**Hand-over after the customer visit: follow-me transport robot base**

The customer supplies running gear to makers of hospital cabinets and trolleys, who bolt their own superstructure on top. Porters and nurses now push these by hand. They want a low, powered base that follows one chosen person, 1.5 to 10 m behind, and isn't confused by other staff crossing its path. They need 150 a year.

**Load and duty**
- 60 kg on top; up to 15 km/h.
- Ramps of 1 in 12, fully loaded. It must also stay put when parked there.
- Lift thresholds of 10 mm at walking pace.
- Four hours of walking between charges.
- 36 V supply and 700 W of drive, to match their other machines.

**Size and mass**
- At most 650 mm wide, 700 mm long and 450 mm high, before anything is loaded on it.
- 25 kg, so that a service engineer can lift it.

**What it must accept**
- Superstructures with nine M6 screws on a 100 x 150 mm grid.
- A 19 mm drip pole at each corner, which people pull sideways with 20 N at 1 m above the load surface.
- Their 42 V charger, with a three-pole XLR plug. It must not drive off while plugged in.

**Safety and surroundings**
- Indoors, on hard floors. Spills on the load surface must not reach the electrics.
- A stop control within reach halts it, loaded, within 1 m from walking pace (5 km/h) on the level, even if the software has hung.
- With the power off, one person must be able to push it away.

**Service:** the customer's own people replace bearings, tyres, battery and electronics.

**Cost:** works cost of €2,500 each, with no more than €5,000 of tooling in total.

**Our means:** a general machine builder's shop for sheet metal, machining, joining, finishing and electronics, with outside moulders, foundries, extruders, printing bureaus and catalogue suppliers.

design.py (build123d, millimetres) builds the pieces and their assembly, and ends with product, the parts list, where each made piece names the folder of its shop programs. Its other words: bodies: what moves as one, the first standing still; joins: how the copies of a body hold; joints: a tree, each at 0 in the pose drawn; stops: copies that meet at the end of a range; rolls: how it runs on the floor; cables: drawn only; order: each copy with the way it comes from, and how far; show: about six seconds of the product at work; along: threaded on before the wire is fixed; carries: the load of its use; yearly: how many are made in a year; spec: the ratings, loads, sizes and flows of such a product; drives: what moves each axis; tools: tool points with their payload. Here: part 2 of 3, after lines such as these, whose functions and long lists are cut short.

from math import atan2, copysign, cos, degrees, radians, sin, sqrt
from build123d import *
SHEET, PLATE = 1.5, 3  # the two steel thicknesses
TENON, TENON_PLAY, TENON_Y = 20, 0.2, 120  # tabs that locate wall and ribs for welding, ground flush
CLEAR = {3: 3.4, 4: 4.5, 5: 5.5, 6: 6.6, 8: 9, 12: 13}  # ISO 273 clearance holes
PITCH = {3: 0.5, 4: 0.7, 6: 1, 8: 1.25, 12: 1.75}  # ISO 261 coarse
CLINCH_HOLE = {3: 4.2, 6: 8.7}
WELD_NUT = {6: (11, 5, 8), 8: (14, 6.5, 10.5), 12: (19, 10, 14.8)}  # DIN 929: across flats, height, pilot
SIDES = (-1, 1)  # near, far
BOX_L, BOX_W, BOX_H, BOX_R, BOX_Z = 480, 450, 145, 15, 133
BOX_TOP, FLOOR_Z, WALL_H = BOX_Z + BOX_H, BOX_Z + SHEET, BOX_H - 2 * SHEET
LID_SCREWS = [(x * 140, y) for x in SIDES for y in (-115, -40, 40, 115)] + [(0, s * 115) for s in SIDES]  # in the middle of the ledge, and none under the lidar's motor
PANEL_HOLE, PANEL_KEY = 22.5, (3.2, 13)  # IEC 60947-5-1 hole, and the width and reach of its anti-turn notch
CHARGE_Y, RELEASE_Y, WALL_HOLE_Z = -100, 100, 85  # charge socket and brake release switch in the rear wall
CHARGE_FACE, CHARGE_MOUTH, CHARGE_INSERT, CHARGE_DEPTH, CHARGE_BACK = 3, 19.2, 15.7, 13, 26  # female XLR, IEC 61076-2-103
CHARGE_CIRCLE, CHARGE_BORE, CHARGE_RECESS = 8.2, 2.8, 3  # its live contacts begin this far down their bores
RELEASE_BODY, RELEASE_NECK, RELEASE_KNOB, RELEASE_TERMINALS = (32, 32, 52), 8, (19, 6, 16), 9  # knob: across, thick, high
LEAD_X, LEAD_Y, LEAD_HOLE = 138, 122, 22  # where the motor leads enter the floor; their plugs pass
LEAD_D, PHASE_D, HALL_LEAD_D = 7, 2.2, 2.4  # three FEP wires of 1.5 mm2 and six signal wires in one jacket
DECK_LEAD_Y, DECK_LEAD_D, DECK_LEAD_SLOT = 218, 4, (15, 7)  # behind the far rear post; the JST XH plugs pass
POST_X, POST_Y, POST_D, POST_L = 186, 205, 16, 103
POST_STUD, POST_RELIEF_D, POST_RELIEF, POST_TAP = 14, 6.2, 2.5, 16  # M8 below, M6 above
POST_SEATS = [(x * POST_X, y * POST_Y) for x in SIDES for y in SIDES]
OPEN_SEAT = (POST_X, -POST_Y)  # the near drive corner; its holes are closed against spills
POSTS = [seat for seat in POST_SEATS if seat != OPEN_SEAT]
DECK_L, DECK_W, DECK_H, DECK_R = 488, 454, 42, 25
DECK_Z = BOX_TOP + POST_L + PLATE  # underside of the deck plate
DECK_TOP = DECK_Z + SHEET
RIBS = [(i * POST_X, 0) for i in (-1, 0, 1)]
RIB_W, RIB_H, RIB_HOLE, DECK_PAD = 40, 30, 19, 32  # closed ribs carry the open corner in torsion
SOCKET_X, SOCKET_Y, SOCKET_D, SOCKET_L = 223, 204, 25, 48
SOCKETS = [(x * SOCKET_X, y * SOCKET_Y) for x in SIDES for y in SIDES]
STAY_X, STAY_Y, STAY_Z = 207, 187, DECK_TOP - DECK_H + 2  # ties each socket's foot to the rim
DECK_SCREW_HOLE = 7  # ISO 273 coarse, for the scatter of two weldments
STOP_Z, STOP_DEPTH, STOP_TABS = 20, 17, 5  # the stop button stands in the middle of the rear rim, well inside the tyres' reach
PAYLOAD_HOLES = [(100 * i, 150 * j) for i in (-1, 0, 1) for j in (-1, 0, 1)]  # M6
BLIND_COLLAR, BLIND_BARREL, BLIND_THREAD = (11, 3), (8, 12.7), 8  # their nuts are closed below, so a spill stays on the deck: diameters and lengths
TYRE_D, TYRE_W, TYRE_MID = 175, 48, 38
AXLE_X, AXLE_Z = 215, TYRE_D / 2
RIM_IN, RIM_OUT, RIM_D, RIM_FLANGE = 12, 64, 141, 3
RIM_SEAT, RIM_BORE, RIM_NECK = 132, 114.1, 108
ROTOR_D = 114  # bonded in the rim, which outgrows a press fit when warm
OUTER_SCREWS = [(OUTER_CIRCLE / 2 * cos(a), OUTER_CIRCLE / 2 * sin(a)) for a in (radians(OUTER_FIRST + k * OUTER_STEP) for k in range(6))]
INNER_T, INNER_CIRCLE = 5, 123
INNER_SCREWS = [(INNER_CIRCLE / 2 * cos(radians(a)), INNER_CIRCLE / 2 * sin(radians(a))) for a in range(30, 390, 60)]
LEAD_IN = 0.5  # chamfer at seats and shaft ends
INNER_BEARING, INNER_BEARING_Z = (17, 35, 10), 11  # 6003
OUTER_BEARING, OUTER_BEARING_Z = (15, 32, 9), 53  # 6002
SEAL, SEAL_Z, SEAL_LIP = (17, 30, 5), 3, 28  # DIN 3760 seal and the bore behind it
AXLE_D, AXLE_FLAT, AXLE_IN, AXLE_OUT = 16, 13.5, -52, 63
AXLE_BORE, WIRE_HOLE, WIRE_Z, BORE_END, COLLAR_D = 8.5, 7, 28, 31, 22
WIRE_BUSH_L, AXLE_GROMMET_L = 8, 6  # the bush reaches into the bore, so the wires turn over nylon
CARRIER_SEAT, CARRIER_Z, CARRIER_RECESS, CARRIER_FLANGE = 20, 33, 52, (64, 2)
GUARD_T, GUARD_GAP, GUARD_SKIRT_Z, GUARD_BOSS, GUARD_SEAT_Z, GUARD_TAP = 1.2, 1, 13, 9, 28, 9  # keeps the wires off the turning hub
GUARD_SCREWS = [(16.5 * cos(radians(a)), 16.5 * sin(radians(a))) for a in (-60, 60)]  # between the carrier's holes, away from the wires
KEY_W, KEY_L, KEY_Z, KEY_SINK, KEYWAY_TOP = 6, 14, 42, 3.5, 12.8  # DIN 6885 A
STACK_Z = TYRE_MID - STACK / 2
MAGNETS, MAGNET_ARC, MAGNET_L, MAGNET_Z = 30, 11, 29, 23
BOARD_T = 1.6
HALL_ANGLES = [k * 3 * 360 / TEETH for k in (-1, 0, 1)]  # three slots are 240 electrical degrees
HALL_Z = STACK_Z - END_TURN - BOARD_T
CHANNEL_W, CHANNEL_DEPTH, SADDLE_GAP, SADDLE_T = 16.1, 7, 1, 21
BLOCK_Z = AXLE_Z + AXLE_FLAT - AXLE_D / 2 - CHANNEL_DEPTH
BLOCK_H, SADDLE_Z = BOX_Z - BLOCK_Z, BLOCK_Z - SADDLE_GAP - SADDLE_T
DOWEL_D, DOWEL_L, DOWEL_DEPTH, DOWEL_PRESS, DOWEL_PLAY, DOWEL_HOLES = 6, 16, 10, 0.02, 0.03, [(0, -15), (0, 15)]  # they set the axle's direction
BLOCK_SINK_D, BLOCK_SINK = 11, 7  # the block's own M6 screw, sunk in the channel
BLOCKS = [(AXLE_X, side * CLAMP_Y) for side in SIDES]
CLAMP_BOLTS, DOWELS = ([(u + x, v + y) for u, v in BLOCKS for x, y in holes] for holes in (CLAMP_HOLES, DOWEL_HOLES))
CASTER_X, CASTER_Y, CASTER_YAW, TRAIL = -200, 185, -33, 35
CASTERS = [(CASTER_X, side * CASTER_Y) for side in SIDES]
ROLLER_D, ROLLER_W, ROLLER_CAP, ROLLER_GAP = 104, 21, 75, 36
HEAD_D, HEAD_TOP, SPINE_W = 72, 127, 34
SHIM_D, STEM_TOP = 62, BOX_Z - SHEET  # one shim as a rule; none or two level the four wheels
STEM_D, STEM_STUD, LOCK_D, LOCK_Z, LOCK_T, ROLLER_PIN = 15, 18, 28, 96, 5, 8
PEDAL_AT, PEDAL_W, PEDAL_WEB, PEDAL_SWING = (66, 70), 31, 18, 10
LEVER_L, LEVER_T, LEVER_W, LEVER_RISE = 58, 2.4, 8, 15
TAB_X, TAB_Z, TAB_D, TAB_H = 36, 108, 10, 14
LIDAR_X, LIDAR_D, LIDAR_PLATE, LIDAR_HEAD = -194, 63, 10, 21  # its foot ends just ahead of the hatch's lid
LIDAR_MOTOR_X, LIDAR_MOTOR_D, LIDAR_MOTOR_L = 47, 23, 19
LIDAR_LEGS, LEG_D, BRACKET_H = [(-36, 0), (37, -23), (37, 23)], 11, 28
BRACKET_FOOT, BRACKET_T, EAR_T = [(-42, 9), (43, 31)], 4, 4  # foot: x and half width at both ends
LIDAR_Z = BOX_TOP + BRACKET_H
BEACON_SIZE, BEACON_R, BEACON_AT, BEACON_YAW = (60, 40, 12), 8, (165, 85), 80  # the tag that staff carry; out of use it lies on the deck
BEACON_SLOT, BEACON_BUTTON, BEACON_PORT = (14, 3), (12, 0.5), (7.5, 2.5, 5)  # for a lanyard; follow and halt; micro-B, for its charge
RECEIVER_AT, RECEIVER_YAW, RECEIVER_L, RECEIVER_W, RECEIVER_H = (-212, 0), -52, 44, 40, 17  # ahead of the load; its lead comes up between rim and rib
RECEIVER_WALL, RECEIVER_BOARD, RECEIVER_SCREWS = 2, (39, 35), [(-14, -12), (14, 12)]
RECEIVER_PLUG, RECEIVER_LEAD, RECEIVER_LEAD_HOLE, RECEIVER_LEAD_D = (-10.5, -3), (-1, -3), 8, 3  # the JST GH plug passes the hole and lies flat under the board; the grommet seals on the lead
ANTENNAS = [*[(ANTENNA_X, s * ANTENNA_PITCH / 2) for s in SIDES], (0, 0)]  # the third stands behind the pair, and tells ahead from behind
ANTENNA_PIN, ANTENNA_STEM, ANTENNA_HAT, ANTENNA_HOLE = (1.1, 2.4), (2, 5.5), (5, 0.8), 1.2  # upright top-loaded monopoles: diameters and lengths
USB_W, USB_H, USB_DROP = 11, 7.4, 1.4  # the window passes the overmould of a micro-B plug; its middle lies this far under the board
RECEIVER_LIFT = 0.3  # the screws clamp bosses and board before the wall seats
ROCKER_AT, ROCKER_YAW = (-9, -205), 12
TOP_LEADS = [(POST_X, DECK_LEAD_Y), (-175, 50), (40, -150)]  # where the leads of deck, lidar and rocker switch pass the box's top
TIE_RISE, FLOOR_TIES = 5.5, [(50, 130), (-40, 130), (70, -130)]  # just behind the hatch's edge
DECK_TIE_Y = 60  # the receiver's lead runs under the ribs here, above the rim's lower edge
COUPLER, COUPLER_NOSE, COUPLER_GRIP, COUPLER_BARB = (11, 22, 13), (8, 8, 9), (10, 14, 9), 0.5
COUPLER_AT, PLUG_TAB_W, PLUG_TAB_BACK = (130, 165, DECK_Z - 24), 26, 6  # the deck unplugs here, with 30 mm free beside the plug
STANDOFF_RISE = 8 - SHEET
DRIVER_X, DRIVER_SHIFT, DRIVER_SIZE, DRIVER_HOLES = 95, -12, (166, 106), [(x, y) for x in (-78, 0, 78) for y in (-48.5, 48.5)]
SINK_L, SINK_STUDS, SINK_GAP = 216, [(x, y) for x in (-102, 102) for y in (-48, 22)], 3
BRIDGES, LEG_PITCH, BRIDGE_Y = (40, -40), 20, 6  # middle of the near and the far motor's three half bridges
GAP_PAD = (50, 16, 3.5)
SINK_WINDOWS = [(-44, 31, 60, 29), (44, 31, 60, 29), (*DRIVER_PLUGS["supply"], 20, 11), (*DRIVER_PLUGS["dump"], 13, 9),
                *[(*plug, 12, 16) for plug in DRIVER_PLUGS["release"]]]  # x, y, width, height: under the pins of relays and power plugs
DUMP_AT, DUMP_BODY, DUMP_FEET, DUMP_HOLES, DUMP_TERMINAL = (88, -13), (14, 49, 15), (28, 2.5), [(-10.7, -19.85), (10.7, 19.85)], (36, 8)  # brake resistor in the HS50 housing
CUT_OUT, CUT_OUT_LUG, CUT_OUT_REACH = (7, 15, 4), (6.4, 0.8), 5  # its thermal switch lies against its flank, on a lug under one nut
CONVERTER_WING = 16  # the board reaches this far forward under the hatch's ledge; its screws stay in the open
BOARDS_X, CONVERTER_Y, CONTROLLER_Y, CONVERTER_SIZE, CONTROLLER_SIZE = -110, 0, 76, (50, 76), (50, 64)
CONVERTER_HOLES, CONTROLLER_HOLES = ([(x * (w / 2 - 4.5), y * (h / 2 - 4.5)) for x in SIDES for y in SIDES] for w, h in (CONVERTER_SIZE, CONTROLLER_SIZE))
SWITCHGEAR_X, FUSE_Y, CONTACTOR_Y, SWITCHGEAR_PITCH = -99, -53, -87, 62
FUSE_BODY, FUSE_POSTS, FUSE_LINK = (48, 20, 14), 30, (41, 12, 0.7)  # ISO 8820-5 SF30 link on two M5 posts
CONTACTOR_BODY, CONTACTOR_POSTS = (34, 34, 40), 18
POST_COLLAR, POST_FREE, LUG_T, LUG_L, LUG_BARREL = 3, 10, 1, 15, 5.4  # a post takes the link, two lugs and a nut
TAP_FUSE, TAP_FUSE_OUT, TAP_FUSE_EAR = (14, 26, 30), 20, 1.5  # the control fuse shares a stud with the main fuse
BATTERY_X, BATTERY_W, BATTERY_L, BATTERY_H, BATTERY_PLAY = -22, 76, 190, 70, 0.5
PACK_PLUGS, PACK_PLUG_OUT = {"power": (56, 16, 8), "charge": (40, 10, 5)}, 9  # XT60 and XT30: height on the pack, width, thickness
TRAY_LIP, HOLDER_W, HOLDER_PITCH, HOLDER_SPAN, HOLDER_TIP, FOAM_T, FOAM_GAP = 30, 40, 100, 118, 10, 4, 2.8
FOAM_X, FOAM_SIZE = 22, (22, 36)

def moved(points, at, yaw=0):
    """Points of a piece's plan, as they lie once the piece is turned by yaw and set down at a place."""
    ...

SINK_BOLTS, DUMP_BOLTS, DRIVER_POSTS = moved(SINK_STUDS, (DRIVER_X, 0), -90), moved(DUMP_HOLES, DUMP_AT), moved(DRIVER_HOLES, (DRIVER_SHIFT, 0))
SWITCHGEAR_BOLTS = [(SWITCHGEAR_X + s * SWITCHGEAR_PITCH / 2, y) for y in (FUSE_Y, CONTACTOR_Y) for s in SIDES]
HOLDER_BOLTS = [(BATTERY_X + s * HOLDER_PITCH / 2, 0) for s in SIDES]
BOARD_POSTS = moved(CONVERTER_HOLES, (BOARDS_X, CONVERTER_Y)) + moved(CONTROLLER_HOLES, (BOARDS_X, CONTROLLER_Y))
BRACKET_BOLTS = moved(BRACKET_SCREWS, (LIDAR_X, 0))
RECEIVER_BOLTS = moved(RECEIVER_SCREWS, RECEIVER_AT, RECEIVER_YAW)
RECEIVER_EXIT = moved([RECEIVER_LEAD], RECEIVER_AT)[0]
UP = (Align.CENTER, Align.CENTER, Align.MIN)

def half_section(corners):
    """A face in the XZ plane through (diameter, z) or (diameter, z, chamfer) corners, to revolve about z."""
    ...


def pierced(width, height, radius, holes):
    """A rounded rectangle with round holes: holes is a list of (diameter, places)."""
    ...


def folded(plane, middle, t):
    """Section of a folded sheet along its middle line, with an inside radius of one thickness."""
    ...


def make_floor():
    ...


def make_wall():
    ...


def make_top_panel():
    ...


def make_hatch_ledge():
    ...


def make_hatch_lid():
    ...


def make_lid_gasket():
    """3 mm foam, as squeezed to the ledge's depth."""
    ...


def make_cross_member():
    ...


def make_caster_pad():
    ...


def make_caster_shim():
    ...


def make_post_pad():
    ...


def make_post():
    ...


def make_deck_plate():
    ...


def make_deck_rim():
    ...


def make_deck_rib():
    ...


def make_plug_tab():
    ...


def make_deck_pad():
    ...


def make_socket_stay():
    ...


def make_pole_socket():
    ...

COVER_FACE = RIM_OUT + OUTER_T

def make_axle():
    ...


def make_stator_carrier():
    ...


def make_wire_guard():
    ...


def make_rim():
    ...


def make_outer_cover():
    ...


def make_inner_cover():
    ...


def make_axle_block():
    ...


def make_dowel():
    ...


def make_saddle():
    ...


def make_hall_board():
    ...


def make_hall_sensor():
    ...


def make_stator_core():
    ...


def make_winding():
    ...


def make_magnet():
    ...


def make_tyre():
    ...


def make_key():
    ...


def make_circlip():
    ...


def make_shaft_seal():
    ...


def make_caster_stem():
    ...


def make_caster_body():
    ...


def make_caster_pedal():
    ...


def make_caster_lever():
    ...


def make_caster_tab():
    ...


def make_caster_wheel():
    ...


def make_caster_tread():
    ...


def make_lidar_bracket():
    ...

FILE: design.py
def make_lidar_base():
    with BuildPart() as base:
        Cylinder(LIDAR_D / 2 - 1, LIDAR_PLATE, align=UP)
        with BuildSketch():  # the belt runs in the tail
            Polygon((12, -26), (LIDAR_MOTOR_X, -11), (LIDAR_MOTOR_X, 11), (12, 26), align=None)
        extrude(amount=LIDAR_PLATE - 1)
        with BuildSketch():
            for x, y in LIDAR_LEGS:
                with Locations((x * 0.8, y * 0.8)):
                    SlotCenterToCenter(0.4 * Vector(x, y).length, LEG_D, rotation=degrees(atan2(y, x)))
        extrude(amount=EAR_T)
        with Locations((LIDAR_MOTOR_X, 0)):  # cap over the motor's pulley
            Cylinder(LIDAR_MOTOR_D / 2 + 1, LIDAR_PLATE + 1, align=UP)
        with Locations((0, 0, LIDAR_PLATE)):
            Hole(12.6, 7.5)
        with Locations(*LIDAR_LEGS):
            Hole(CLEAR[3] / 2)
        with Locations(*[(x, y, EAR_T) for x, y in LIDAR_LEGS]):
            Cylinder(3.3, LIDAR_PLATE, align=UP, mode=Mode.SUBTRACT)
    return base.part


def make_lidar_head():
    with BuildPart() as head:
        Cylinder(LIDAR_D / 2, LIDAR_HEAD, align=UP)
        fillet(head.edges().group_by(Axis.Z)[-1], 3)
        Cylinder(12.5, 7.2, rotation=(180, 0, 0), align=UP)
        with BuildSketch(Plane.YZ.offset(-LIDAR_D / 2)), Locations((-12, 11), (12, 11)):  # laser and lens, facing forward
            Circle(4.5)
        extrude(amount=9, mode=Mode.SUBTRACT)
    return head.part


def make_receiver_case():
    seat = STANDOFF_RISE + BOARD_T
    with BuildPart() as case:
        with BuildSketch(Plane.XY.offset(RECEIVER_LIFT)):
            RectangleRounded(RECEIVER_L, RECEIVER_W, 1)
        extrude(amount=RECEIVER_H - RECEIVER_LIFT)
        Box(RECEIVER_L - 2 * RECEIVER_WALL, RECEIVER_W - 2 * RECEIVER_WALL, RECEIVER_H - RECEIVER_WALL, align=UP, mode=Mode.SUBTRACT)
        with Locations(Plane.XY.offset(seat)), Locations(*RECEIVER_SCREWS):  # the bosses hold the board down
            Cylinder(4.2, RECEIVER_H - seat, align=UP)
        with Locations(Plane.XY.offset(RECEIVER_H)), Locations(*RECEIVER_SCREWS):
            CounterBoreHole(CLEAR[3] / 2, 3, 3)
        with Locations((RECEIVER_L / 2, 0, STANDOFF_RISE - USB_DROP)):  # service port
            Box(3 * RECEIVER_WALL, USB_W, USB_H, mode=Mode.SUBTRACT)
    return case.part


def make_port_plug():
    with BuildPart() as plug:
        Box(RECEIVER_WALL, USB_W, USB_H, align=(Align.MAX, Align.CENTER, Align.CENTER))
        Box(1, USB_W + 2, USB_H + 2, align=(Align.MIN, Align.CENTER, Align.CENTER))
    return plug.part


def make_antenna():
    (pin, tail), (stem, rise), (hat, brim) = ANTENNA_PIN, ANTENNA_STEM, ANTENNA_HAT
    with BuildPart() as antenna:
        revolve(half_section([(0, -tail), (pin, -tail, 0.2), (pin, 0), (stem, 0), (stem, rise), (hat, rise), (hat, rise + brim), (0, rise + brim)]), Axis.Z)
    return antenna.part


def make_beacon():
    end, height = BEACON_SIZE[0] / 2, BEACON_SIZE[2]
    with BuildPart() as beacon:
        with BuildSketch():
            RectangleRounded(*BEACON_SIZE[:2], BEACON_R)
            with Locations((end - 2 * BEACON_SLOT[1], 0)):
                SlotOverall(*BEACON_SLOT, rotation=90, mode=Mode.SUBTRACT)
        extrude(amount=height)
        fillet([edge for face in beacon.faces().filter_by(Plane.XY) for edge in face.outer_wire().edges()], 2)
        with Locations((0, 0, height)):
            Cylinder(BEACON_BUTTON[0] / 2, BEACON_BUTTON[1], align=UP)
        with BuildSketch(Plane.YZ.offset(-end)), Locations((0, height / 2)):
            Rectangle(*BEACON_PORT[:2])
        extrude(amount=BEACON_PORT[2], mode=Mode.SUBTRACT)
    return beacon.part


def make_rocker_switch():
    with BuildPart() as switch:
        Box(21, 15, 2, align=UP)
        Box(19, 12.7, 11, rotation=(180, 0, 0), align=UP)
        with Locations((-3.5, 0, -14), (3.5, 0, -14)):
            Box(0.8, 4.8, 6.2)
        with BuildSketch(Plane.XZ):
            Polygon((-8.3, 2), (8.3, 2), (8.3, 5.1), (0, 3.1), (-8.3, 3.1), align=None)
        extrude(amount=5, both=True)
        with BuildSketch(Plane.XZ):  # the spring ears that would hold it in a panel
            for s in SIDES:
                Polygon(*[(s * x, z) for x, z in ((9.4, -10), (11, -3), (10.2, -1.5), (9.4, -8))][::s], align=None)
        extrude(amount=3, both=True)
    return switch.part


def make_ring(bore, outside, height):
    with BuildPart() as ring:
        Cylinder(outside / 2, height, align=UP)
        if bore:
            Hole(bore / 2)
    return ring.part


# ---------------------------------------------------------------- electrics

def make_board(size, holes, wing=0):
    with BuildPart() as board:
        with BuildSketch():
            with Locations((-wing / 2, 0)):
                RectangleRounded(size[0] + wing, size[1], 2)
            with Locations(*holes):
                Circle(3.2 / 2, mode=Mode.SUBTRACT)
        extrude(amount=BOARD_T)
    return board.part


def make_driver_board():
    return make_board(DRIVER_SIZE, DRIVER_HOLES)


def make_converter_board():
    return make_board(CONVERTER_SIZE, CONVERTER_HOLES, CONVERTER_WING)


def make_controller_board():
    return make_board(CONTROLLER_SIZE, CONTROLLER_HOLES)


def make_receiver_board():
    """It lies in the robot's axes, with the outline of its turned case."""
    with BuildPart() as board:
        with BuildSketch():
            add(pierced(*RECEIVER_BOARD, 2, [(3.2, RECEIVER_SCREWS)]), rotation=RECEIVER_YAW)
            with Locations(*ANTENNAS):
                Circle(ANTENNA_HOLE / 2, mode=Mode.SUBTRACT)
        extrude(amount=BOARD_T)
    return board.part


def make_driver_plate():
    with BuildPart() as plate:
        with BuildSketch():
            add(pierced(SINK_L, DRIVER_SIZE[1] + 4, 5, [(CLINCH_HOLE[3], DRIVER_POSTS), (CLEAR[4], SINK_STUDS), (3, DUMP_BOLTS)]))
            for x, y, width, height in SINK_WINDOWS:
                with Locations((x + DRIVER_SHIFT, y)):
                    RectangleRounded(width, height, 3, mode=Mode.SUBTRACT)
        extrude(amount=PLATE)
    return plate.part


def make_brake_resistor():
    (span, foot), (reach, rise) = DUMP_FEET, DUMP_TERMINAL
    with BuildPart() as resistor:
        Box(*DUMP_BODY, align=UP)
        chamfer(resistor.edges().filter_by(Axis.Y).group_by(Axis.Z)[-1], 3)
        with Locations(*[(copysign(span / 4, x), y) for x, y in DUMP_HOLES]):
            Box(span / 2, DUMP_BODY[1] - 2 * DUMP_HOLES[1][1], foot, align=UP)
        with Locations((0, 0, rise)):
            Cylinder(1.2, 2 * reach, rotation=(90, 0, 0))
        with Locations(*DUMP_HOLES):
            Hole(1.6)
    return resistor.part


def make_thermal_switch():
    (across, thickness), flank = CUT_OUT_LUG, DUMP_HOLES[1][0] - DUMP_BODY[0] / 2
    with BuildPart() as switch:
        with BuildSketch():
            Circle(across / 2)
            Rectangle(across, CUT_OUT_REACH, align=(Align.CENTER, Align.MIN))
            Circle(1.6, mode=Mode.SUBTRACT)
        extrude(amount=thickness)
        with Locations((flank, CUT_OUT_REACH)):
            Box(*CUT_OUT, align=(Align.MAX, Align.MIN, Align.MIN))
    return switch.part


def make_battery_tray():
    lip = BATTERY_L / 2 + BATTERY_PLAY + SHEET / 2
    with BuildPart() as tray:
        extrude(folded(Plane.YZ, [(-lip, TRAY_LIP), (-lip, SHEET / 2), (lip, SHEET / 2), (lip, TRAY_LIP)], SHEET), BATTERY_W / 2, both=True)
        extrude(pierced(HOLDER_SPAN, HOLDER_W, 4, [(CLEAR[5], [(s * HOLDER_PITCH / 2, 0) for s in SIDES])]), SHEET)
    return tray.part


def make_battery_holder():
    leg, top = BATTERY_W / 2 + BATTERY_PLAY + SHEET / 2, BATTERY_H + FOAM_GAP + SHEET / 2
    with BuildPart() as holder:
        extrude(folded(Plane.XZ, [(HOLDER_SPAN / 2, SHEET / 2), (leg, SHEET / 2), (leg, top), (HOLDER_TIP, top)], SHEET), HOLDER_W / 2, both=True)
        with Locations((HOLDER_PITCH / 2, 0)):
            Hole(CLEAR[5] / 2)
    return holder.part


def make_battery_pad():
    with BuildPart() as pad:
        extrude(pierced(*FOAM_SIZE, 3, []), FOAM_T)
    return pad.part


def make_battery():
    with BuildPart() as pack:
        Box(BATTERY_W, BATTERY_L, BATTERY_H, align=UP)
        fillet(pack.edges(), 4)
        for z, width, thickness in PACK_PLUGS.values():
            with Locations((0, -BATTERY_L / 2, z)):
                Box(width, 2 * PACK_PLUG_OUT, thickness, mode=Mode.SUBTRACT)
    return pack.part


def make_pack_plug(kind):
    z, width, thickness = PACK_PLUGS[kind]
    with BuildPart() as plug:
        with Locations((0, -BATTERY_L / 2, z)):
            Box(width, 2 * PACK_PLUG_OUT, thickness)
        chamfer(plug.edges().filter_by(Axis.Y).group_by(Axis.X)[0], thickness / 4)  # the key
    return plug.part


def make_gap_pad():
    with BuildPart() as pad:
        Box(*GAP_PAD, align=UP)
    return pad.part


def switchgear(body, posts):
    """A fuse holder or contactor: a flange with two holes, a body, and two M5 terminal posts."""
    length, width, height = body
    with BuildPart() as gear:
        extrude(pierced(SWITCHGEAR_PITCH + 12, width, 5, [(CLEAR[4], [(s * SWITCHGEAR_PITCH / 2, 0) for s in SIDES])]), 3)
        extrude(pierced(length, width, 4, []), height)
        with Locations(*[(s * posts / 2, 0, height) for s in SIDES]):
            Cylinder(4.5, POST_COLLAR, align=UP)
            Cylinder(2.5, POST_COLLAR + POST_FREE, align=UP)
    return gear.part


def make_contactor():
    return switchgear(CONTACTOR_BODY, CONTACTOR_POSTS)


def make_fuse():
    with BuildPart() as fuse:
        add(switchgear(FUSE_BODY, FUSE_POSTS))
        with Locations((0, 0, FUSE_BODY[2] + POST_COLLAR)):
            Box(*FUSE_LINK, align=UP)
            Box(16, FUSE_LINK[1], 8)
    return fuse.part


def make_control_fuse():
    with BuildPart() as holder:
        with Locations((-TAP_FUSE_OUT, 0)):
            Box(*TAP_FUSE, align=UP)
        fillet(holder.edges().group_by(Axis.Z)[-1], 2)
        with BuildSketch(Plane.XY.offset(PLATE)):
            with Locations((-TAP_FUSE_OUT / 2, 0)):
                SlotCenterToCenter(TAP_FUSE_OUT, 11)
            Circle(CLEAR[4] / 2, mode=Mode.SUBTRACT)
        extrude(amount=TAP_FUSE_EAR)
    return holder.part


def make_ring_lug():
    with BuildPart() as lug:
        with BuildSketch():
            Circle(5)
            Rectangle(LUG_L, 4, align=(Align.MIN, Align.CENTER))
            Circle(2.65, mode=Mode.SUBTRACT)
        extrude(amount=LUG_T)
        with BuildSketch(Plane.YZ.offset(LUG_L)), Locations((0, LUG_BARREL / 2 + 0.2)):
            Circle(LUG_BARREL / 2)
        extrude(amount=-LUG_L / 2)
    return lug.part


def panel_lug(z):
    """The anti-turn lug of a 22 mm panel device, from z downward."""
    with BuildPart() as lug, Locations((0, 0, z)):
        Box(PANEL_KEY[1] - 0.3, PANEL_KEY[0] - 0.2, SHEET - 0.3, align=(Align.MAX, Align.CENTER, Align.MAX))
    return lug.part


def make_stop_button():
    with BuildPart() as button:
        revolve(half_section([(0, -STOP_DEPTH), (20, -STOP_DEPTH, 1), (20, -10), (22, -10), (22, 0), (29, 0), (29, 8, 1), (18, 8), (18, 14), (36, 14, 1), (36, 21), (28, 25), (0, 26)]), Axis.Z)
        add(panel_lug(0))
        with Locations((-5, 0, -STOP_DEPTH), (5, 0, -STOP_DEPTH)):
            Box(0.8, 4.8, STOP_TABS, align=(Align.CENTER, Align.CENTER, Align.MAX))
    return button.part


def make_charge_socket():
    floor = CHARGE_FACE - CHARGE_DEPTH
    with BuildPart() as socket:
        revolve(half_section([(0, -20), (18, -20, 1), (18, -14), (22, -14), (22, 0), (28, 0), (28, CHARGE_FACE, 1), (CHARGE_MOUTH, CHARGE_FACE, LEAD_IN), (CHARGE_MOUTH, floor),
                              (CHARGE_INSERT, floor), (CHARGE_INSERT, CHARGE_FACE, LEAD_IN), (0, CHARGE_FACE)]), Axis.Z)
        add(panel_lug(0))
        with Locations((0, 0, CHARGE_FACE)), PolarLocations(CHARGE_CIRCLE / 2, 3, -90, 270):  # plus, inhibit, minus
            CounterBoreHole(1.2, CHARGE_BORE / 2, CHARGE_RECESS, CHARGE_DEPTH)
        with Locations((0, 0, -CHARGE_BACK)), PolarLocations(CHARGE_CIRCLE / 2, 3, -90, 270):  # solder cups
            Cylinder(1.25, CHARGE_BACK - 20, align=UP)
    return socket.part


def make_release_switch():
    across, thick, high = RELEASE_KNOB
    with BuildPart() as switch:
        with BuildSketch(Plane.XY.offset(-SHEET)):
            RectangleRounded(*RELEASE_BODY[:2], 4)
        extrude(amount=-RELEASE_BODY[2])
        revolve(half_section([(0, -SHEET), (22, -SHEET), (22, RELEASE_NECK, LEAD_IN), (across, RELEASE_NECK), (across, RELEASE_NECK + 3, 1), (0, RELEASE_NECK + 3)]), Axis.Z)
        add(panel_lug(-0.3))
        with BuildSketch(Plane.XY.offset(RELEASE_NECK)):  # the wing stands upright to drive, and lies level to push
            SlotOverall(across - 2, thick)
        extrude(amount=high)
        fillet(switch.edges().group_by(Axis.Z)[-1], 1.5)
    return switch.part


def make_grommet(hole, bore):
    with BuildPart() as grommet:
        revolve(half_section([(bore, -1.5), (hole + 2, -1.5, 0.5), (hole + 2, 0), (hole, 0), (hole, SHEET), (hole + 2, SHEET), (hole + 2, SHEET + 1.5, 0.5), (bore, SHEET + 1.5)]), Axis.Z)
    return grommet.part


def make_slot_grommet():
    with BuildPart() as grommet:
        for z, height, lip in ((-1.5, 1.5, 2), (0, SHEET, 0), (SHEET, 1.5, 2)):
            with BuildSketch(Plane.XY.offset(z)):
                RectangleRounded(*(side + lip for side in DECK_LEAD_SLOT), 2 + lip / 2)
            extrude(amount=height)
        Hole(DECK_LEAD_D / 2)
    return grommet.part


def make_bush(hole, bore, length, flange):
    with BuildPart() as bush:
        revolve(half_section([(bore, -length), (hole, -length), (hole, 0), (hole + 2, 0), (hole + 2, flange), (bore, flange)]), Axis.Z)
    return bush.part


def make_tie_mount():
    with BuildPart() as mount:
        Box(16, 16, 2, align=UP)
        with BuildSketch(Plane.YZ), Locations((0, TIE_RISE)):
            Circle(TIE_RISE - 1.5)
            Circle(2.1, mode=Mode.SUBTRACT)
        extrude(amount=1.5, both=True)
    return mount.part


def make_deck_socket():
    width, _, height = COUPLER
    with BuildPart() as housing:
        Box(*COUPLER, align=(Align.CENTER, Align.MAX, Align.CENTER))
        with Locations((0, -PLUG_TAB_BACK - SHEET / 2)):  # flange
            Box(width + 4, SHEET, height + 4, align=(Align.CENTER, Align.MAX, Align.CENTER))
        with BuildSketch(), Locations((0, SHEET / 2 - PLUG_TAB_BACK)):  # the barbs of its panel ears
            Trapezoid(width + TENON_PLAY + 2 * COUPLER_BARB, 3, 78, align=(Align.CENTER, Align.MIN))
        extrude(amount=2.5, both=True)
        Box(*COUPLER_NOSE, align=(Align.CENTER, Align.MAX, Align.CENTER), mode=Mode.SUBTRACT)
    return housing.part


def make_deck_plug():
    with BuildPart() as plug:
        Box(*COUPLER_GRIP, align=(Align.CENTER, Align.MIN, Align.CENTER))
        Box(*COUPLER_NOSE, align=(Align.CENTER, Align.MAX, Align.CENTER))
    return plug.part


def make_switch_boot():
    with BuildPart() as boot:
        Box(12, 8, 7, align=UP)
        Box(7.8, 4.8, 7, align=UP, mode=Mode.SUBTRACT)
    return boot.part


# ---------------------------------------------------------------- fasteners

def make_screw(d, length, head, socket):
    """A screw from its head's (diameter, z) corners; socket is the key's size, depth and the z of its mouth."""
    size, depth, mouth = socket
    with BuildPart() as screw:
        revolve(half_section([(0, -length), (d, -length, d / 10), *head, (0, mouth)]), Axis.Z)
        with BuildSketch(Plane.XY.offset(mouth)):
            RegularPolygon(size / 2, 6, major_radius=False)
        extrude(amount=-depth, mode=Mode.SUBTRACT)
    return screw.part


def make_cap_screw(d, length, head_d, key):
    return make_screw(d, length, [(d, 0), (head_d, 0), (head_d, d, d / 10)], (key, 0.55 * d, d))


def make_button_screw(d, length, head_d, key):
    return make_screw(d, length, [(d, 0), (head_d, 0), (head_d, 0.08 * d), (0.8 * head_d, 0.36 * d), (0.48 * head_d, 0.55 * d)], (key, 0.35 * d, 0.55 * d))


def make_countersunk_screw(d, length, key):
    return make_screw(d, length, [(d, -0.62 * d), (2.24 * d, 0)], (key, 0.4 * d, 0))


def make_nut(d, flats, height, collar_d=0, collar_from=0, collar_to=0):
    with BuildPart() as nut:
        with BuildSketch():
            RegularPolygon(flats / 2, 6, major_radius=False)
        extrude(amount=height)
        if collar_d:
            with Locations((0, 0, collar_from)):
                Cylinder(collar_d / 2, collar_to - collar_from, align=UP)
        Hole(d / 2)
    return nut.part


def make_weld_nut(d):
    flats, height, pilot = WELD_NUT[d]
    return make_nut(d, flats, height, pilot - 0.1, -1, 0)


def make_clinch_nut(d, outside, height):
    with BuildPart() as nut:
        revolve(half_section([(d, -0.9), (CLINCH_HOLE[d], -0.9), (CLINCH_HOLE[d], 0), (outside, 0), (outside, height), (d, height)]), Axis.Z)
    return nut.part


def make_blind_nut():
    (collar, step), (barrel, length) = BLIND_COLLAR, BLIND_BARREL
    with BuildPart() as nut:
        revolve(half_section([(6, -0.9), (CLINCH_HOLE[6], -0.9), (CLINCH_HOLE[6], 0), (collar, 0), (collar, step), (barrel, step), (barrel, length, LEAD_IN), (0, length),
                              (0, length - 1.5), (5, length - 1.5), (5, BLIND_THREAD), (6, BLIND_THREAD)]), Axis.Z)
    return nut.part


def make_insert():
    with BuildPart() as insert:
        revolve(half_section([(3, -4), (4, -4), (4, 0), (3, 0)]), Axis.Z)
    return insert.part


# ---------------------------------------------------------------- places

FLIP = Rot(180, 0, 0)
WHEELS = [Pos(AXLE_X, s * BOX_W / 2, AXLE_Z) * Rot(0, 0, 90 + 90 * s) * Rot(90, 0, 0) for s in SIDES]
FORKS = [Pos(x, y) * Rot(0, 0, CASTER_YAW) for x, y in CASTERS]
ROLLERS = [fork * Pos(TRAIL, s * ROLLER_GAP / 2, ROLLER_D / 2) * Rot(-90 * s, 0, 0) for fork in FORKS for s in SIDES]
SINK = Pos(DRIVER_X, 0, FLOOR_Z) * Rot(0, 0, -90)
DRIVER, DUMP = SINK * Pos(DRIVER_SHIFT, 0, PLATE + SINK_GAP), SINK * Pos(*DUMP_AT, PLATE)
CONVERTER, CONTROLLER = (Pos(BOARDS_X, y, FLOOR_Z + STANDOFF_RISE) for y in (CONVERTER_Y, CONTROLLER_Y))
RECEIVER = Pos(*RECEIVER_AT, DECK_TOP)
PORT = RECEIVER * Rot(0, 0, RECEIVER_YAW) * Pos(RECEIVER_L / 2, 0, STANDOFF_RISE - USB_DROP)
ROCKER = Pos(*ROCKER_AT, BOX_TOP + 7.46) * Rot(0, 0, ROCKER_YAW) * Rot(84, 0, 0)
STOP = Pos(DECK_L / 2, 0, DECK_TOP - DECK_H + STOP_Z) * Rot(0, 90, 0)
CHARGE, RELEASE = (Pos(BOX_L / 2, y, FLOOR_Z + WALL_HOLE_Z) * Rot(0, 90, 0) for y in (CHARGE_Y, RELEASE_Y))
THERMAL = DUMP * Pos(*DUMP_HOLES[1], DUMP_FEET[1]) * Rot(0, 0, 180)
CONTROL_FUSE = Pos(*SWITCHGEAR_BOLTS[0], FLOOR_Z)
FUSE_OUT, FUSE_IN = (Pos(SWITCHGEAR_X + s * FUSE_POSTS / 2, FUSE_Y, FLOOR_Z + FUSE_BODY[2] + POST_COLLAR + FUSE_LINK[2]) for s in SIDES)
CONTACTOR_IN, CONTACTOR_OUT = (Pos(SWITCHGEAR_X + s * CONTACTOR_POSTS / 2, CONTACTOR_Y, FLOOR_Z + CONTACTOR_BODY[2] + POST_COLLAR) for s in SIDES)
ON_LUG = Pos(0, 0, LUG_T)
LUGS = [post * Rot(0, 0, angle) for post, angle in ((FUSE_IN, -60), (FUSE_OUT, -135), (CONTACTOR_IN, 180), (CONTACTOR_OUT, -90), (FUSE_OUT * ON_LUG, 150))]
BATTERY_Z = FLOOR_Z + SHEET
HALF_TURNS = [Rot(0, 0, 0), Rot(0, 0, 180)]
STAYS = [Pos(0, 0, STAY_Z + SHEET * (x != y)) * Rot(180 * (y < 0), 180 * (x < 0), 0) for x in SIDES for y in SIDES]
TIES = [Pos(x, y, FLOOR_Z) for x, y in FLOOR_TIES]
DECK_TIES = [Pos(x, DECK_TIE_Y, DECK_Z - RIB_H) * FLIP for x, _ in RIBS[:2]]
HOLDERS = [Pos(BATTERY_X, 0, BATTERY_Z) * turn for turn in HALF_TURNS]


def copies(piece, places):
    return [place * piece for place in places]


def at(points, z, turn=Rot(0, 0, 0)):
    return [Pos(x, y, z) * turn for x, y in points]


def within(frames, *places):
    return [frame * place for frame in frames for place in places]


def point(frame, *xyz):
    return tuple((frame * Pos(*xyz)).position)


def way(frame, *xyz):
    return tuple((frame * Pos(*xyz)).position - frame.position)


if __name__ == "__main__":
    assembly = Compound(children=[
        Pos(0, 0, BOX_Z) * make_floor(),  # Floor-1
        Pos(0, 0, FLOOR_Z) * make_wall(),  # Wall-1
        Pos(0, 0, BOX_TOP - SHEET) * make_top_panel(),  # Top panel-1
        Pos(0, 0, BOX_TOP - 2 * SHEET) * make_hatch_ledge(),  # Hatch ledge-1
        Pos(0, 0, FLOOR_Z) * make_cross_member(),  # Cross member-1
        *copies(make_caster_pad(), at(CASTERS, FLOOR_Z)),  # Caster pad
        *copies(make_post_pad(), [Pos(x, y, BOX_TOP - SHEET - PLATE) * HALF_TURNS[y < 0] for x, y in POST_SEATS]),  # Post pad
        *copies(make_weld_nut(8), at(CLAMP_BOLTS, FLOOR_Z + PLATE) + at(POST_SEATS, BOX_TOP - SHEET - PLATE, FLIP)),  # Weld nut M8
        *copies(make_weld_nut(6), at(BLOCKS, FLOOR_Z + PLATE)),  # Weld nut M6
        *copies(make_weld_nut(12), at(CASTERS, FLOOR_Z + PLATE)),  # Weld nut M12
        *copies(make_ring(0, 4, 12), at(SINK_BOLTS + SWITCHGEAR_BOLTS, BOX_Z)),  # Stud M4
        *copies(make_ring(0, 5, 12), at(HOLDER_BOLTS, BOX_Z)),  # Stud M5

        *copies(make_ring(3, CLINCH_HOLE[3], 8), at(BOARD_POSTS, BOX_Z) + at(RECEIVER_BOLTS, DECK_Z)),  # Standoff
        *copies(make_clinch_nut(3, 6.3, 1.5), at(BRACKET_BOLTS, BOX_TOP - SHEET, FLIP) + at(LID_SCREWS, BOX_TOP - 2 * SHEET, FLIP)),  # Clinch nut M3
        *copies(make_grommet(LEAD_HOLE, LEAD_D), at([(LEAD_X, s * LEAD_Y) for s in SIDES], BOX_Z)),  # Floor grommet
        *copies(make_slot_grommet(), at(TOP_LEADS, BOX_TOP - SHEET)),  # Slot grommet
        Pos(0, 0, BOX_TOP) * make_hatch_lid(),  # Hatch lid-1
        Pos(0, 0, BOX_TOP - SHEET) * make_lid_gasket(),  # Lid gasket-1
        *copies(make_button_screw(3, 8, 5.7, 2), at(LID_SCREWS, BOX_TOP + SHEET)),  # Lid screw
        Pos(*OPEN_SEAT, BOX_TOP) * make_button_screw(8, 16, 14, 5),  # Seat screw-1
        Pos(*OPEN_SEAT, DECK_TOP) * make_bush(DECK_SCREW_HOLE, 0, SHEET + PLATE, 1),  # Seat plug-1
        Pos(*RECEIVER_EXIT, DECK_Z) * make_grommet(RECEIVER_LEAD_HOLE, RECEIVER_LEAD_D),  # Small grommet-1
        *copies(make_post(), at(POSTS, BOX_TOP)),  # Post
        Pos(0, 0, DECK_Z) * make_deck_plate(),  # Deck plate-1
        Pos(0, 0, DECK_TOP - DECK_H) * make_deck_rim(),  # Deck rim-1
        *copies(make_deck_rib(), at(RIBS, DECK_Z - RIB_H)),  # Deck rib
        *copies(make_deck_pad(), at(POST_SEATS, DECK_Z - PLATE)),  # Deck pad
        *copies(make_pole_socket(), at(SOCKETS, DECK_Z - SOCKET_L)),  # Pole socket
        *copies(make_socket_stay(), STAYS),  # Socket stay
        Pos(*COUPLER_AT) * Pos(0, SHEET / 2 - PLUG_TAB_BACK) * Rot(90, 0, 0) * make_plug_tab(),  # Plug tab-1
        *copies(make_blind_nut(), at(PAYLOAD_HOLES, DECK_Z, FLIP)),  # Payload nut
        *copies(make_button_screw(6, 16, 10.5, 4), at(POSTS, DECK_TOP)),  # Deck screw
        *copies(make_axle_block(), at(BLOCKS, BLOCK_Z)),  # Axle block
        *copies(make_dowel(), at(DOWELS, BOX_Z - DOWEL_DEPTH)),  # Dowel
        *copies(make_cap_screw(6, 45, 10, 5), at(BLOCKS, BLOCK_Z + CHANNEL_DEPTH + BLOCK_SINK, FLIP)),  # Block screw
        *copies(make_saddle(), at(BLOCKS, SADDLE_Z)),  # Saddle
        *copies(make_cap_screw(8, 80, 13, 6), at(CLAMP_BOLTS, SADDLE_Z, FLIP)),  # Clamp bolt
        *copies(make_axle(), WHEELS),  # Axle
        *copies(make_bush(WIRE_HOLE, WIRE_HOLE - 0.8, WIRE_BUSH_L, 0.6), within(WHEELS, Pos(0, -COLLAR_D / 2, WIRE_Z) * Rot(90, 0, 0))),  # Wire bush
        *copies(make_bush(AXLE_BORE, LEAD_D, AXLE_GROMMET_L, 1.5), within(WHEELS, Pos(0, 0, AXLE_IN) * FLIP)),  # Axle grommet
        *copies(make_key(), within(WHEELS, Pos(0, CARRIER_SEAT / 2 - KEY_SINK, KEY_Z))),  # Key
        *copies(make_stator_carrier(), within(WHEELS, Rot(0, 0, 90))),  # Stator carrier
        *copies(make_stator_core(), within(WHEELS, Pos(0, 0, STACK_Z))),  # Stator core
        *copies(make_winding(), within(WHEELS, Pos(0, 0, STACK_Z))),  # Stator winding
        *copies(make_hall_board(), within(WHEELS, Pos(0, 0, HALL_Z))),  # Hall board
        *copies(make_hall_sensor(), within(WHEELS, *[Rot(0, 0, angle) for angle in HALL_ANGLES])),  # Hall sensor
        *copies(make_wire_guard(), within(WHEELS, Rot(0, 0, 90))),  # Wire guard
        *copies(make_cap_screw(3, 12, 5.5, 2.5), within(WHEELS, *at(moved(GUARD_SCREWS, (0, 0), 90), GUARD_SEAT_Z, FLIP))),  # Guard screw
        *copies(make_ring(17, 22.8, 10), within(WHEELS, Pos(0, 0, INNER_BEARING_Z))),  # Inboard bearing inner ring
        *copies(make_ring(23.3, 35, 10), within(WHEELS, Pos(0, 0, INNER_BEARING_Z))),  # Inboard bearing outer ring
        *copies(make_ring(15, 20.4, 9), within(WHEELS, Pos(0, 0, OUTER_BEARING_Z))),  # Outboard bearing inner ring
        *copies(make_ring(21, 32, 9), within(WHEELS, Pos(0, 0, OUTER_BEARING_Z))),  # Outboard bearing outer ring
        *copies(make_circlip(), within(WHEELS, Pos(0, 0, INNER_BEARING_Z - 1))),  # Circlip 17
        *copies(make_shaft_seal(), within(WHEELS, Pos(0, 0, SEAL_Z))),  # Shaft seal
        *copies(make_rim(), WHEELS),  # Rim
        *copies(make_ring(RIM_NECK, ROTOR_D, MAGNET_L), within(WHEELS, Pos(0, 0, MAGNET_Z))),  # Rotor ring
        *copies(make_magnet(), within(WHEELS, *[Pos(0, 0, MAGNET_Z) * Rot(0, 0, k * 360 / MAGNETS) for k in range(MAGNETS)])),  # Magnet
        *copies(make_tyre(), within(WHEELS, Pos(0, 0, TYRE_MID))),  # Tyre
        *copies(make_outer_cover(), WHEELS),  # Outer cover
        *copies(make_inner_cover(), WHEELS),  # Inner cover
        *copies(make_countersunk_screw(3, 12, 2), within(WHEELS, *at(OUTER_SCREWS, COVER_FACE))),  # Outer cover screw
        *copies(make_countersunk_screw(4, 12, 2.5), within(WHEELS, *at(INNER_SCREWS, RIM_IN - INNER_T, FLIP))),  # Inner cover screw
        *copies(make_caster_shim(), at(CASTERS, STEM_TOP)),  # Caster shim
        *copies(make_caster_stem(), FORKS),  # Caster stem
        *copies(make_ring(STEM_D + 0.1, 32, 9.3), within(FORKS, Pos(0, 0, HEAD_TOP - 9))),  # Caster bearing
        *copies(make_caster_body(), FORKS),  # Caster body
        *copies(make_ring(0, ROLLER_PIN, ROLLER_GAP + 31), within(FORKS, Pos(TRAIL, ROLLER_GAP / 2 + 15.5, ROLLER_D / 2) * Rot(90, 0, 0))),  # Caster axle
        *copies(make_caster_tab(), within(FORKS, Pos(TAB_X, 0, TAB_Z))),  # Caster tab
        *copies(make_caster_pedal(), FORKS),  # Caster pedal
        *copies(make_caster_lever(), within(FORKS, Pos(PEDAL_AT[0], 0, PEDAL_AT[1]) * Rot(0, LEVER_RISE, 0))),  # Caster lock lever
        *copies(make_caster_wheel(), ROLLERS),  # Caster wheel
        *copies(make_caster_tread(), ROLLERS),  # Caster tread
        Pos(LIDAR_X, 0, BOX_TOP) * make_lidar_bracket(),  # Lidar bracket-1
        *copies(make_insert(), at(moved(LIDAR_LEGS, (LIDAR_X, 0)), LIDAR_Z)),  # Insert
        Pos(LIDAR_X, 0, LIDAR_Z) * make_lidar_base(),  # Lidar base-1
        Pos(LIDAR_X + LIDAR_MOTOR_X, 0, LIDAR_Z - LIDAR_MOTOR_L) * make_ring(0, LIDAR_MOTOR_D, LIDAR_MOTOR_L),  # Lidar motor-1
        Pos(LIDAR_X, 0, LIDAR_Z + LIDAR_PLATE + 0.3) * make_lidar_head(),  # Lidar head-1
        *copies(make_cap_screw(3, 8, 5.5, 2.5), at(BRACKET_BOLTS, BOX_TOP + BRACKET_T)),  # Bracket screw
        *copies(make_button_screw(3, 8, 5.7, 2), at(moved(LIDAR_LEGS, (LIDAR_X, 0)), LIDAR_Z + EAR_T)),  # Lidar screw
        RECEIVER * Pos(0, 0, STANDOFF_RISE) * make_receiver_board(),  # Receiver board-1
        *copies(make_antenna(), within([RECEIVER], *at(ANTENNAS, STANDOFF_RISE + BOARD_T))),  # Antenna
        RECEIVER * Rot(0, 0, RECEIVER_YAW) * make_receiver_case(),  # Receiver case-1
        PORT * make_port_plug(),  # Port plug-1
        *copies(make_cap_screw(3, 12, 5.5, 2.5), at(RECEIVER_BOLTS, DECK_TOP + RECEIVER_H - 3)),  # Receiver screw
        SINK * make_driver_plate(),  # Driver plate-1
        *copies(make_ring(3, CLINCH_HOLE[3], PLATE + SINK_GAP), within([SINK], *at(DRIVER_POSTS, 0))),  # Driver standoff
        *copies(make_ring(0, 3, 12), within([SINK], *at(DUMP_BOLTS, 0))),  # Stud M3
        DUMP * make_brake_resistor(),  # Brake resistor-1
        THERMAL * make_thermal_switch(),  # Thermal switch-1
        *copies(make_nut(3, 5.5, 2.4, 5.2, 2.4, 3.9), [DUMP * Pos(*DUMP_HOLES[0], DUMP_FEET[1]), THERMAL * Pos(0, 0, CUT_OUT_LUG[1])]),  # Lock nut M3
        *copies(make_gap_pad(), within([SINK], *at([(x + DRIVER_SHIFT, BRIDGE_Y) for x in BRIDGES], PLATE))),  # Thermal pad
        DRIVER * make_driver_board(),  # Driver board-1
        CONVERTER * make_converter_board(),  # Converter board-1
        CONTROLLER * make_controller_board(),  # Controller board-1
        *copies(make_button_screw(3, 6, 5.7, 2), within([DRIVER], *at(DRIVER_HOLES, BOARD_T)) + at(BOARD_POSTS, FLOOR_Z + STANDOFF_RISE + BOARD_T)),  # Board screw
        Pos(SWITCHGEAR_X, FUSE_Y, FLOOR_Z) * make_fuse(),  # Fuse-1
        CONTROL_FUSE * make_control_fuse(),  # Control fuse-1
        Pos(SWITCHGEAR_X, CONTACTOR_Y, FLOOR_Z) * make_contactor(),  # Contactor-1
        *copies(make_ring_lug(), LUGS),  # Ring lug
        *copies(make_nut(5, 8, 4.7), within([FUSE_IN, FUSE_OUT * ON_LUG, CONTACTOR_IN, CONTACTOR_OUT], ON_LUG)),  # Terminal nut
        *copies(make_nut(4, 7, 3.2, 6.6, 3.2, 5), at(SINK_BOLTS + SWITCHGEAR_BOLTS[1:], FLOOR_Z + PLATE) + [CONTROL_FUSE * Pos(0, 0, PLATE + TAP_FUSE_EAR)]),  # Lock nut M4
        Pos(BATTERY_X, 0, FLOOR_Z) * make_battery_tray(),  # Battery tray-1
        Pos(BATTERY_X, 0, BATTERY_Z) * make_battery(),  # Battery-1
        Pos(BATTERY_X, 0, BATTERY_Z) * make_pack_plug("power"),  # Battery plug-1
        Pos(BATTERY_X, 0, BATTERY_Z) * make_pack_plug("charge"),  # Charge plug-1
        *copies(make_battery_holder(), HOLDERS),  # Battery holder
        *copies(make_battery_pad(), within(HOLDERS, Pos(FOAM_X, 0, BATTERY_H + FOAM_GAP - FOAM_T))),  # Battery pad
        *copies(make_nut(5, 8, 4.7, 7.5, 4.7, 6.2), at(HOLDER_BOLTS, BATTERY_Z + SHEET)),  # Lock nut M5
        STOP * make_stop_button(),  # Stop button-1
        CHARGE * make_charge_socket(),  # Charge socket-1
        RELEASE * make_release_switch(),  # Release switch-1
        *copies(make_nut(22, 26, 4), [*within([STOP, CHARGE], Pos(0, 0, -SHEET) * FLIP), RELEASE]),  # Panel nut
        *copies(make_tie_mount(), TIES + DECK_TIES),  # Tie mount
        Pos(*COUPLER_AT) * make_deck_socket(),  # Deck socket-1
        Pos(*COUPLER_AT) * make_deck_plug(),  # Deck plug-1
        ROCKER * make_rocker_switch(),  # Rocker switch-1
        ROCKER * Pos(0, 0, -18) * make_switch_boot(),  # Switch boot-1
        Pos(*BEACON_AT, DECK_TOP) * Rot(0, 0, BEACON_YAW) * make_beacon(),  # Beacon-1
    ])


# ---------------------------------------------------------------- product

def names(piece, first, last=None):
    return [f"{piece}-{n}" for n in range(first, (last or first) + 1)]


def made(name, material, finish, **more):
    return {name: {"folder": name.lower().replace(" ", "_"), "material": material, "finish": finish, **more}}


def bought(name, sold_as, finish=None, material=None, grams=None, **more):
    known = {"finish": finish, "material": material, "grams": grams}
    return {name: {"bought": sold_as, **{k: v for k, v in known.items() if v}, **more}}


def thread(male, d, pitch, start, end, x=0, y=0):
    return {"male": male, "d": d, "pitch": pitch, "from": [x, y, start], "to": [x, y, end]}


def terminal_posts(body, posts):
    return [thread(True, 5, 0.8, body[2] + POST_COLLAR, body[2] + POST_COLLAR + POST_FREE, s * posts / 2) for s in SIDES]


def put(what, source=None, travel=60):
    return {"put": [what] if isinstance(what, str) else what, **({"from": list(source), "travel": travel} if source else {})}


def with_nuts(plate, nuts, source):
    """The nuts are projection welded while the electrodes still reach both sides of the plate."""
    group = plate.lower().replace("-", " ")
    return [{"group": group, "steps": [put(plate), put(nuts, source, 20)]}, put(f"@{group}", source)]


def joined(how, pieces, *others):
    return [[piece, other, how] for piece in ([pieces] if isinstance(pieces, str) else pieces) for other in others]


STEEL, ALLOY = "mild steel S235", "aluminium 6061-T6"
GREY, WHITE, NYLON = "#aeb0ad paint", "#efebe2 paint", "#e9e4d8 plastic"
CASTER = "twin-wheel medical castor 104 mm, 80 kg, M12 stem, with total-lock brake"
LIDAR = "2D lidar 360 deg, 8 m, 5 V 1.5 W, with its motor"
STATOR = "frameless outrunner motor stator 102 x 26, 27 slots, 36 V 350 W, 0.52 N m/A"
ROTOR = "frameless outrunner motor rotor 114 x 29, 30 neodymium magnets"
PACK = "lithium-ion battery pack 10S4P 36 V 10 Ah, 30 A, with protection board that trips at 45 A, thermistor, 5 A charge fuse, common minus and mating plugs"
COUPLING = "keyed, latching connector pair with panel ears, 6 poles, 3 A"
ABOVE, BELOW, SIDE_NAMES = (0, 0, 1), (0, 0, -1), ("near", "far")

pieces = {}
for piece in [
    *[made(name, STEEL, GREY) for name in ("Floor", "Wall", "Top panel", "Hatch ledge", "Cross member", "Caster pad", "Post pad")],
    *[made(name, STEEL, WHITE) for name in ("Deck plate", "Deck rim", "Deck rib", "Deck pad", "Pole socket", "Socket stay", "Plug tab")],
    *[made(name, STEEL, "zinc steel") for name in ("Battery tray", "Battery holder", "Caster shim")],
    *[made(name, ALLOY, "aluminium") for name in ("Axle block", "Saddle", "Stator carrier")],
    *[made(name, ALLOY, "#333332 anodised aluminium") for name in ("Rim", "Outer cover", "Inner cover")],
    *[made(name, "FR4", "green plastic") for name in ("Hall board", "Driver board", "Converter board", "Controller board", "Receiver board")],
    *[made(name, "PA12", "#262626 plastic") for name in ("Lidar bracket", "Receiver case", "Wire guard")],
    made("Antenna", "brass C360", "brass"),
    made("Post", "stainless steel 303", "stainless steel", threads=[thread(True, 8, 1.25, -POST_RELIEF, -POST_STUD), thread(False, 6, 1, POST_L, POST_L - POST_TAP)]),
    made("Axle", "steel C45", "blackened steel"),
    made("Driver plate", "aluminium 5052-H32", "aluminium"),
    made("Hatch lid", "aluminium 5052-H32", "aluminium"),
    made("Battery pad", "foam", "black foam"), made("Lid gasket", "foam", "black foam"),
    made("Port plug", "TPU", "black rubber"),
    *[bought(f"Weld nut M{d}", f"DIN 929 hexagon weld nut M{d}", GREY, STEEL, threads=[thread(False, d, PITCH[d], -1, height)]) for d, (_, height, _) in WELD_NUT.items()],
    bought("Stud M3", "STUD M3x12"), bought("Stud M4", "STUD M4x12"), bought("Stud M5", "STUD M5x12"),
    bought("Standoff", "STANDOFF M3x8"), bought("Driver standoff", "STANDOFF M3x6"),
    bought("Clinch nut M3", "CLINCH M3"), bought("Insert", "INSERT M3x4"),
    bought("Payload nut", "self-clinching blind nut M6, closed end", "stainless steel", "stainless steel 303", threads=[thread(False, 6, 1, -0.9, BLIND_THREAD)]),
    bought("Seat screw", "ISO7380 M8x16", "stainless steel"), bought("Lid screw", "ISO7380 M3x8", "stainless steel"),
    bought("Deck screw", "ISO7380 M6x16", "stainless steel"), bought("Clamp bolt", "ISO4762 M8x80"),
    bought("Block screw", "ISO4762 M6x45"), bought("Dowel", "ISO2338 6x16"), bought("Guard screw", "ISO4762 M3x12"), bought("Bracket screw", "ISO4762 M3x8", "stainless steel"),
    bought("Outer cover screw", "ISO10642 M3x12", "stainless steel"), bought("Inner cover screw", "ISO10642 M4x12", "stainless steel"),
    bought("Lidar screw", "ISO7380 M3x8", "blackened steel"), bought("Board screw", "ISO7380 M3x6"),
    bought("Receiver screw", "ISO4762 M3x12", "black plastic", "PA6"),  # nylon, so that no metal stands beside the antennas
    *[bought(f"Lock nut M{d}", f"ISO10511 M{d}") for d in (3, 4, 5)], bought("Terminal nut", "ISO4032 M5"),
    bought("Ring lug", "DIN 46234 ring terminal 5-6", "tin", "copper"),
    bought("Floor grommet", "split grommet for a 22 mm hole, gripping 7 mm cable", "black rubber", "rubber EPDM"),
    bought("Small grommet", "sealing grommet IP67 for an 8 mm hole, gripping 3 mm cable", "black rubber", "rubber EPDM"),
    bought("Slot grommet", "split sealing grommet for a 15 x 7 slot, gripping 4 mm cable", "black rubber", "rubber EPDM"),
    bought("Wire bush", "flanged insulating cable bush for a 7 mm hole", "white plastic", "PA6"),
    bought("Seat plug", "flanged rubber plug for a 7 mm hole", "black rubber", "rubber EPDM"),
    bought("Axle grommet", "flanged sealing grommet for an 8.5 mm hole and 7 mm cable", "black rubber", "rubber EPDM"),
    bought("Tie mount", "self-adhesive snap-in cable mount 16 x 16", "black plastic", "PA6"),
    bought("Deck socket", COUPLING, "black plastic", "PA6"), bought("Deck plug", COUPLING, "black plastic", "PA6"),
    bought("Switch boot", "adhesive-lined heat-shrink sleeve over the terminals", "black rubber", "rubber EPDM"),
    bought("Key", "DIN 6885 A parallel key 6 x 6 x 14", "steel", "steel C45"),
    bought("Stator core", STATOR, "steel", "electrical steel M400-50A", 640), bought("Stator winding", STATOR, "copper", "copper", 330),
    bought("Rotor ring", ROTOR, "steel", STEEL, 240), bought("Magnet", ROTOR, "nickel", "neodymium", 5.3),
    bought("Hall sensor", "DRV5013AGQLPG bipolar Hall latch, flat TO-92", "black plastic", "bakelite", 0.1),
    bought("Inboard bearing inner ring", "BEARING 6003"), bought("Inboard bearing outer ring", "BEARING 6003"),
    bought("Outboard bearing inner ring", "BEARING 6002"), bought("Outboard bearing outer ring", "BEARING 6002"),
    bought("Circlip 17", "DIN 471 circlip 17 x 1", "blackened steel", "spring steel", flexible=True),
    bought("Shaft seal", "DIN 3760 shaft seal 17 x 30 x 5", "black rubber", "rubber NBR", 4),
    bought("Tyre", "solid rubber tyre 175 x 48, bore 127, stretched on a 132 rim", "#454443 rubber", "rubber NR", 490),
    bought("Caster stem", CASTER, "#b9b4a6 paint", STEEL, 150, threads=[thread(True, 12, 1.75, STEM_TOP, BOX_Z + STEM_STUD)]),
    bought("Caster bearing", CASTER, "steel", "bearing steel 100Cr6", 30), bought("Caster axle", CASTER, "steel", STEEL, 26),
    bought("Caster body", CASTER, NYLON, "PA6-GF30", 150), bought("Caster pedal", CASTER, NYLON, "PA6-GF30", 26),
    bought("Caster tab", CASTER, "#2fa578 plastic", "acetal (POM)", 2), bought("Caster lock lever", CASTER, "steel", "spring steel", 8),
    bought("Caster wheel", CASTER, NYLON, "PA6", 65), bought("Caster tread", CASTER, "#85828a plastic", "TPU", 90),
    bought("Lidar base", LIDAR, "#262626 plastic", "ABS", 45), bought("Lidar motor", LIDAR, "#77787a paint", STEEL, 28), bought("Lidar head", LIDAR, "#2c2e2e plastic", "ABS", 55),
    bought("Thermal pad", "silicone thermal gap pad 50 x 16 x 3.5, 3 W/mK", "#7f9fc4 rubber", "silicone"),
    bought("Fuse", "MIDI fuse 40 A 58 V in its holder", "black plastic", "PA6-GF30 V0", 35, threads=terminal_posts(FUSE_BODY, FUSE_POSTS)),
    bought("Control fuse", "MINI blade fuse 3 A 58 V in an in-line holder with 2.5 mm2 tails", "black plastic", "PA6-GF30 V0", 12),
    bought("Contactor", "DC contactor 50 A 60 V, coil 36 V 4 W", "black plastic", "PBT-GF30 V0", 130, threads=terminal_posts(CONTACTOR_BODY, CONTACTOR_POSTS)),
    bought("Brake resistor", "aluminium-housed wirewound resistor 3.3 ohm 50 W, 2500 J in 5 s", "#c9a23a anodised aluminium", ALLOY, 30),
    bought("Thermal switch", "bimetal thermal cut-out on an M3 lug, normally closed, opens at 80 C, 60 V 2 A", "white plastic", "PBT-GF30 V0", 3),
    bought("Battery", PACK, "#2d5fb0 plastic", "PVC", 2000), bought("Battery plug", PACK, "#e8c41c plastic", "PA6", 4), bought("Charge plug", PACK, "#e8c41c plastic", "PA6", 1),
    bought("Stop button", "emergency stop button 22 mm, short body, latching, 1 NC, 60 V 3 A", "#c0281e plastic", "PC V0", 30, threads=[thread(True, 22, 1, 0, -10)]),
    bought("Charge socket", "panel charge socket 22 mm, XLR, 3 shrouded female contacts: plus, minus, drive inhibit, 50 V 5 A", "black plastic", "PA6-GF30 V0", 15, threads=[thread(True, 22, 1, 0, -14)]),
    bought("Release switch", "rotary cam switch 22 mm, on-off, 5 poles, 48 V 20 A", "black plastic", "PA6-GF30 V0", 90, threads=[thread(True, 22, 1, 0, RELEASE_NECK)]),
    bought("Panel nut", "panel nut M22 x 1", "chrome", "brass C360", threads=[thread(False, 22, 1, 0, 4)]),
    bought("Rocker switch", "sealed rocker switch IP67, on-off, 48 V 3 A", "black plastic", "PA6"),
    bought("Beacon", "programmable UWB tag in its case, DW1000, IEEE 802.15.4a channel 5 (6.5 GHz), two-way ranging, button, 600 mAh cell, USB charging", "#262626 plastic", "ABS", 30),
]:
    pieces.update(piece)

# Box and deck: MIG stitches inside, TIG seams ground flush outside, projection-welded nuts
# Tabs, slots and spigots locate wall, ribs and sockets, and the rim fits round ribs and stays; the deck's tabs and spigots are welded tight; pads and cross member are pinned through their holes, with the floor clamped flat on the jig
# Every screw, post and caster stem is set with medium thread locker; clamp bolts take 10 N m, posts and deck screws 6 N m
joins = [
    *joined("weld", "Wall-1", "Floor-1", "Top panel-1"),
    *joined("weld", ["Cross member-1", *names("Caster pad", 1, 2)], "Floor-1", "Wall-1"),
    *joined("weld", "Hatch ledge-1", "Top panel-1"), *joined("weld", names("Post pad", 1, 4), "Top panel-1", "Wall-1"),
    *joined("weld", [*names("Weld nut M8", 1, 8), *names("Weld nut M6", 1, 2)], "Cross member-1"),
    *[[f"Weld nut M8-{8 + n}", f"Post pad-{n}", "weld"] for n in range(1, 5)], *[[f"Weld nut M12-{n}", f"Caster pad-{n}", "weld"] for n in (1, 2)],
    *joined("press", [*names("Stud M4", 1, 8), *names("Stud M5", 1, 2), *names("Standoff", 1, 8)], "Floor-1"),
    *joined("press", names("Clinch nut M3", 1, 2), "Top panel-1"), *joined("press", names("Clinch nut M3", 3, 12), "Hatch ledge-1"),
    *joined("snap", names("Floor grommet", 1, 2), "Floor-1"), *joined("snap", names("Slot grommet", 1, 3), "Top panel-1"), *joined("snap", "Small grommet-1", "Deck plate-1"),
    *joined("weld", ["Deck rim-1", "Plug tab-1", *names("Deck rib", 1, 3), *names("Deck pad", 1, 4), *names("Pole socket", 1, 4)], "Deck plate-1"),
    *joined("weld", "Deck rim-1", *names("Deck rib", 1, 3)),
    *[[f"Socket stay-{n}", piece, "weld"] for n in range(1, 5) for piece in (f"Pole socket-{n}", "Deck rim-1")],
    *joined("press", [*names("Payload nut", 1, 9), *names("Standoff", 9, 10)], "Deck plate-1"),
    *joined("press", names("Insert", 1, 3), "Lidar bracket-1"), *joined("press", [*names("Driver standoff", 1, 6), *names("Stud M3", 1, 2)], "Driver plate-1"),
    *joined("glue", names("Thermal pad", 1, 2), "Driver plate-1"), *[[f"Battery pad-{n}", f"Battery holder-{n}", "glue"] for n in (1, 2)],
    *[[f"Tie mount-{n + 3}", f"Deck rib-{n}", "glue"] for n in (1, 2)],
    *joined("glue", names("Tie mount", 1, 3), "Floor-1"), *joined("snap", "Deck socket-1", "Plug tab-1"), *joined("solder", names("Antenna", 1, 3), "Receiver board-1"),
    *joined("glue", "Switch boot-1", "Rocker switch-1"), *joined("glue", "Lid gasket-1", "Hatch lid-1"), *joined("glue", "Seat plug-1", "Deck plate-1"), *joined("press", "Port plug-1", "Receiver case-1"), *joined("rests", "Rocker switch-1", "Top panel-1"),
    *joined("rests", "Beacon-1", "Deck plate-1"),
]
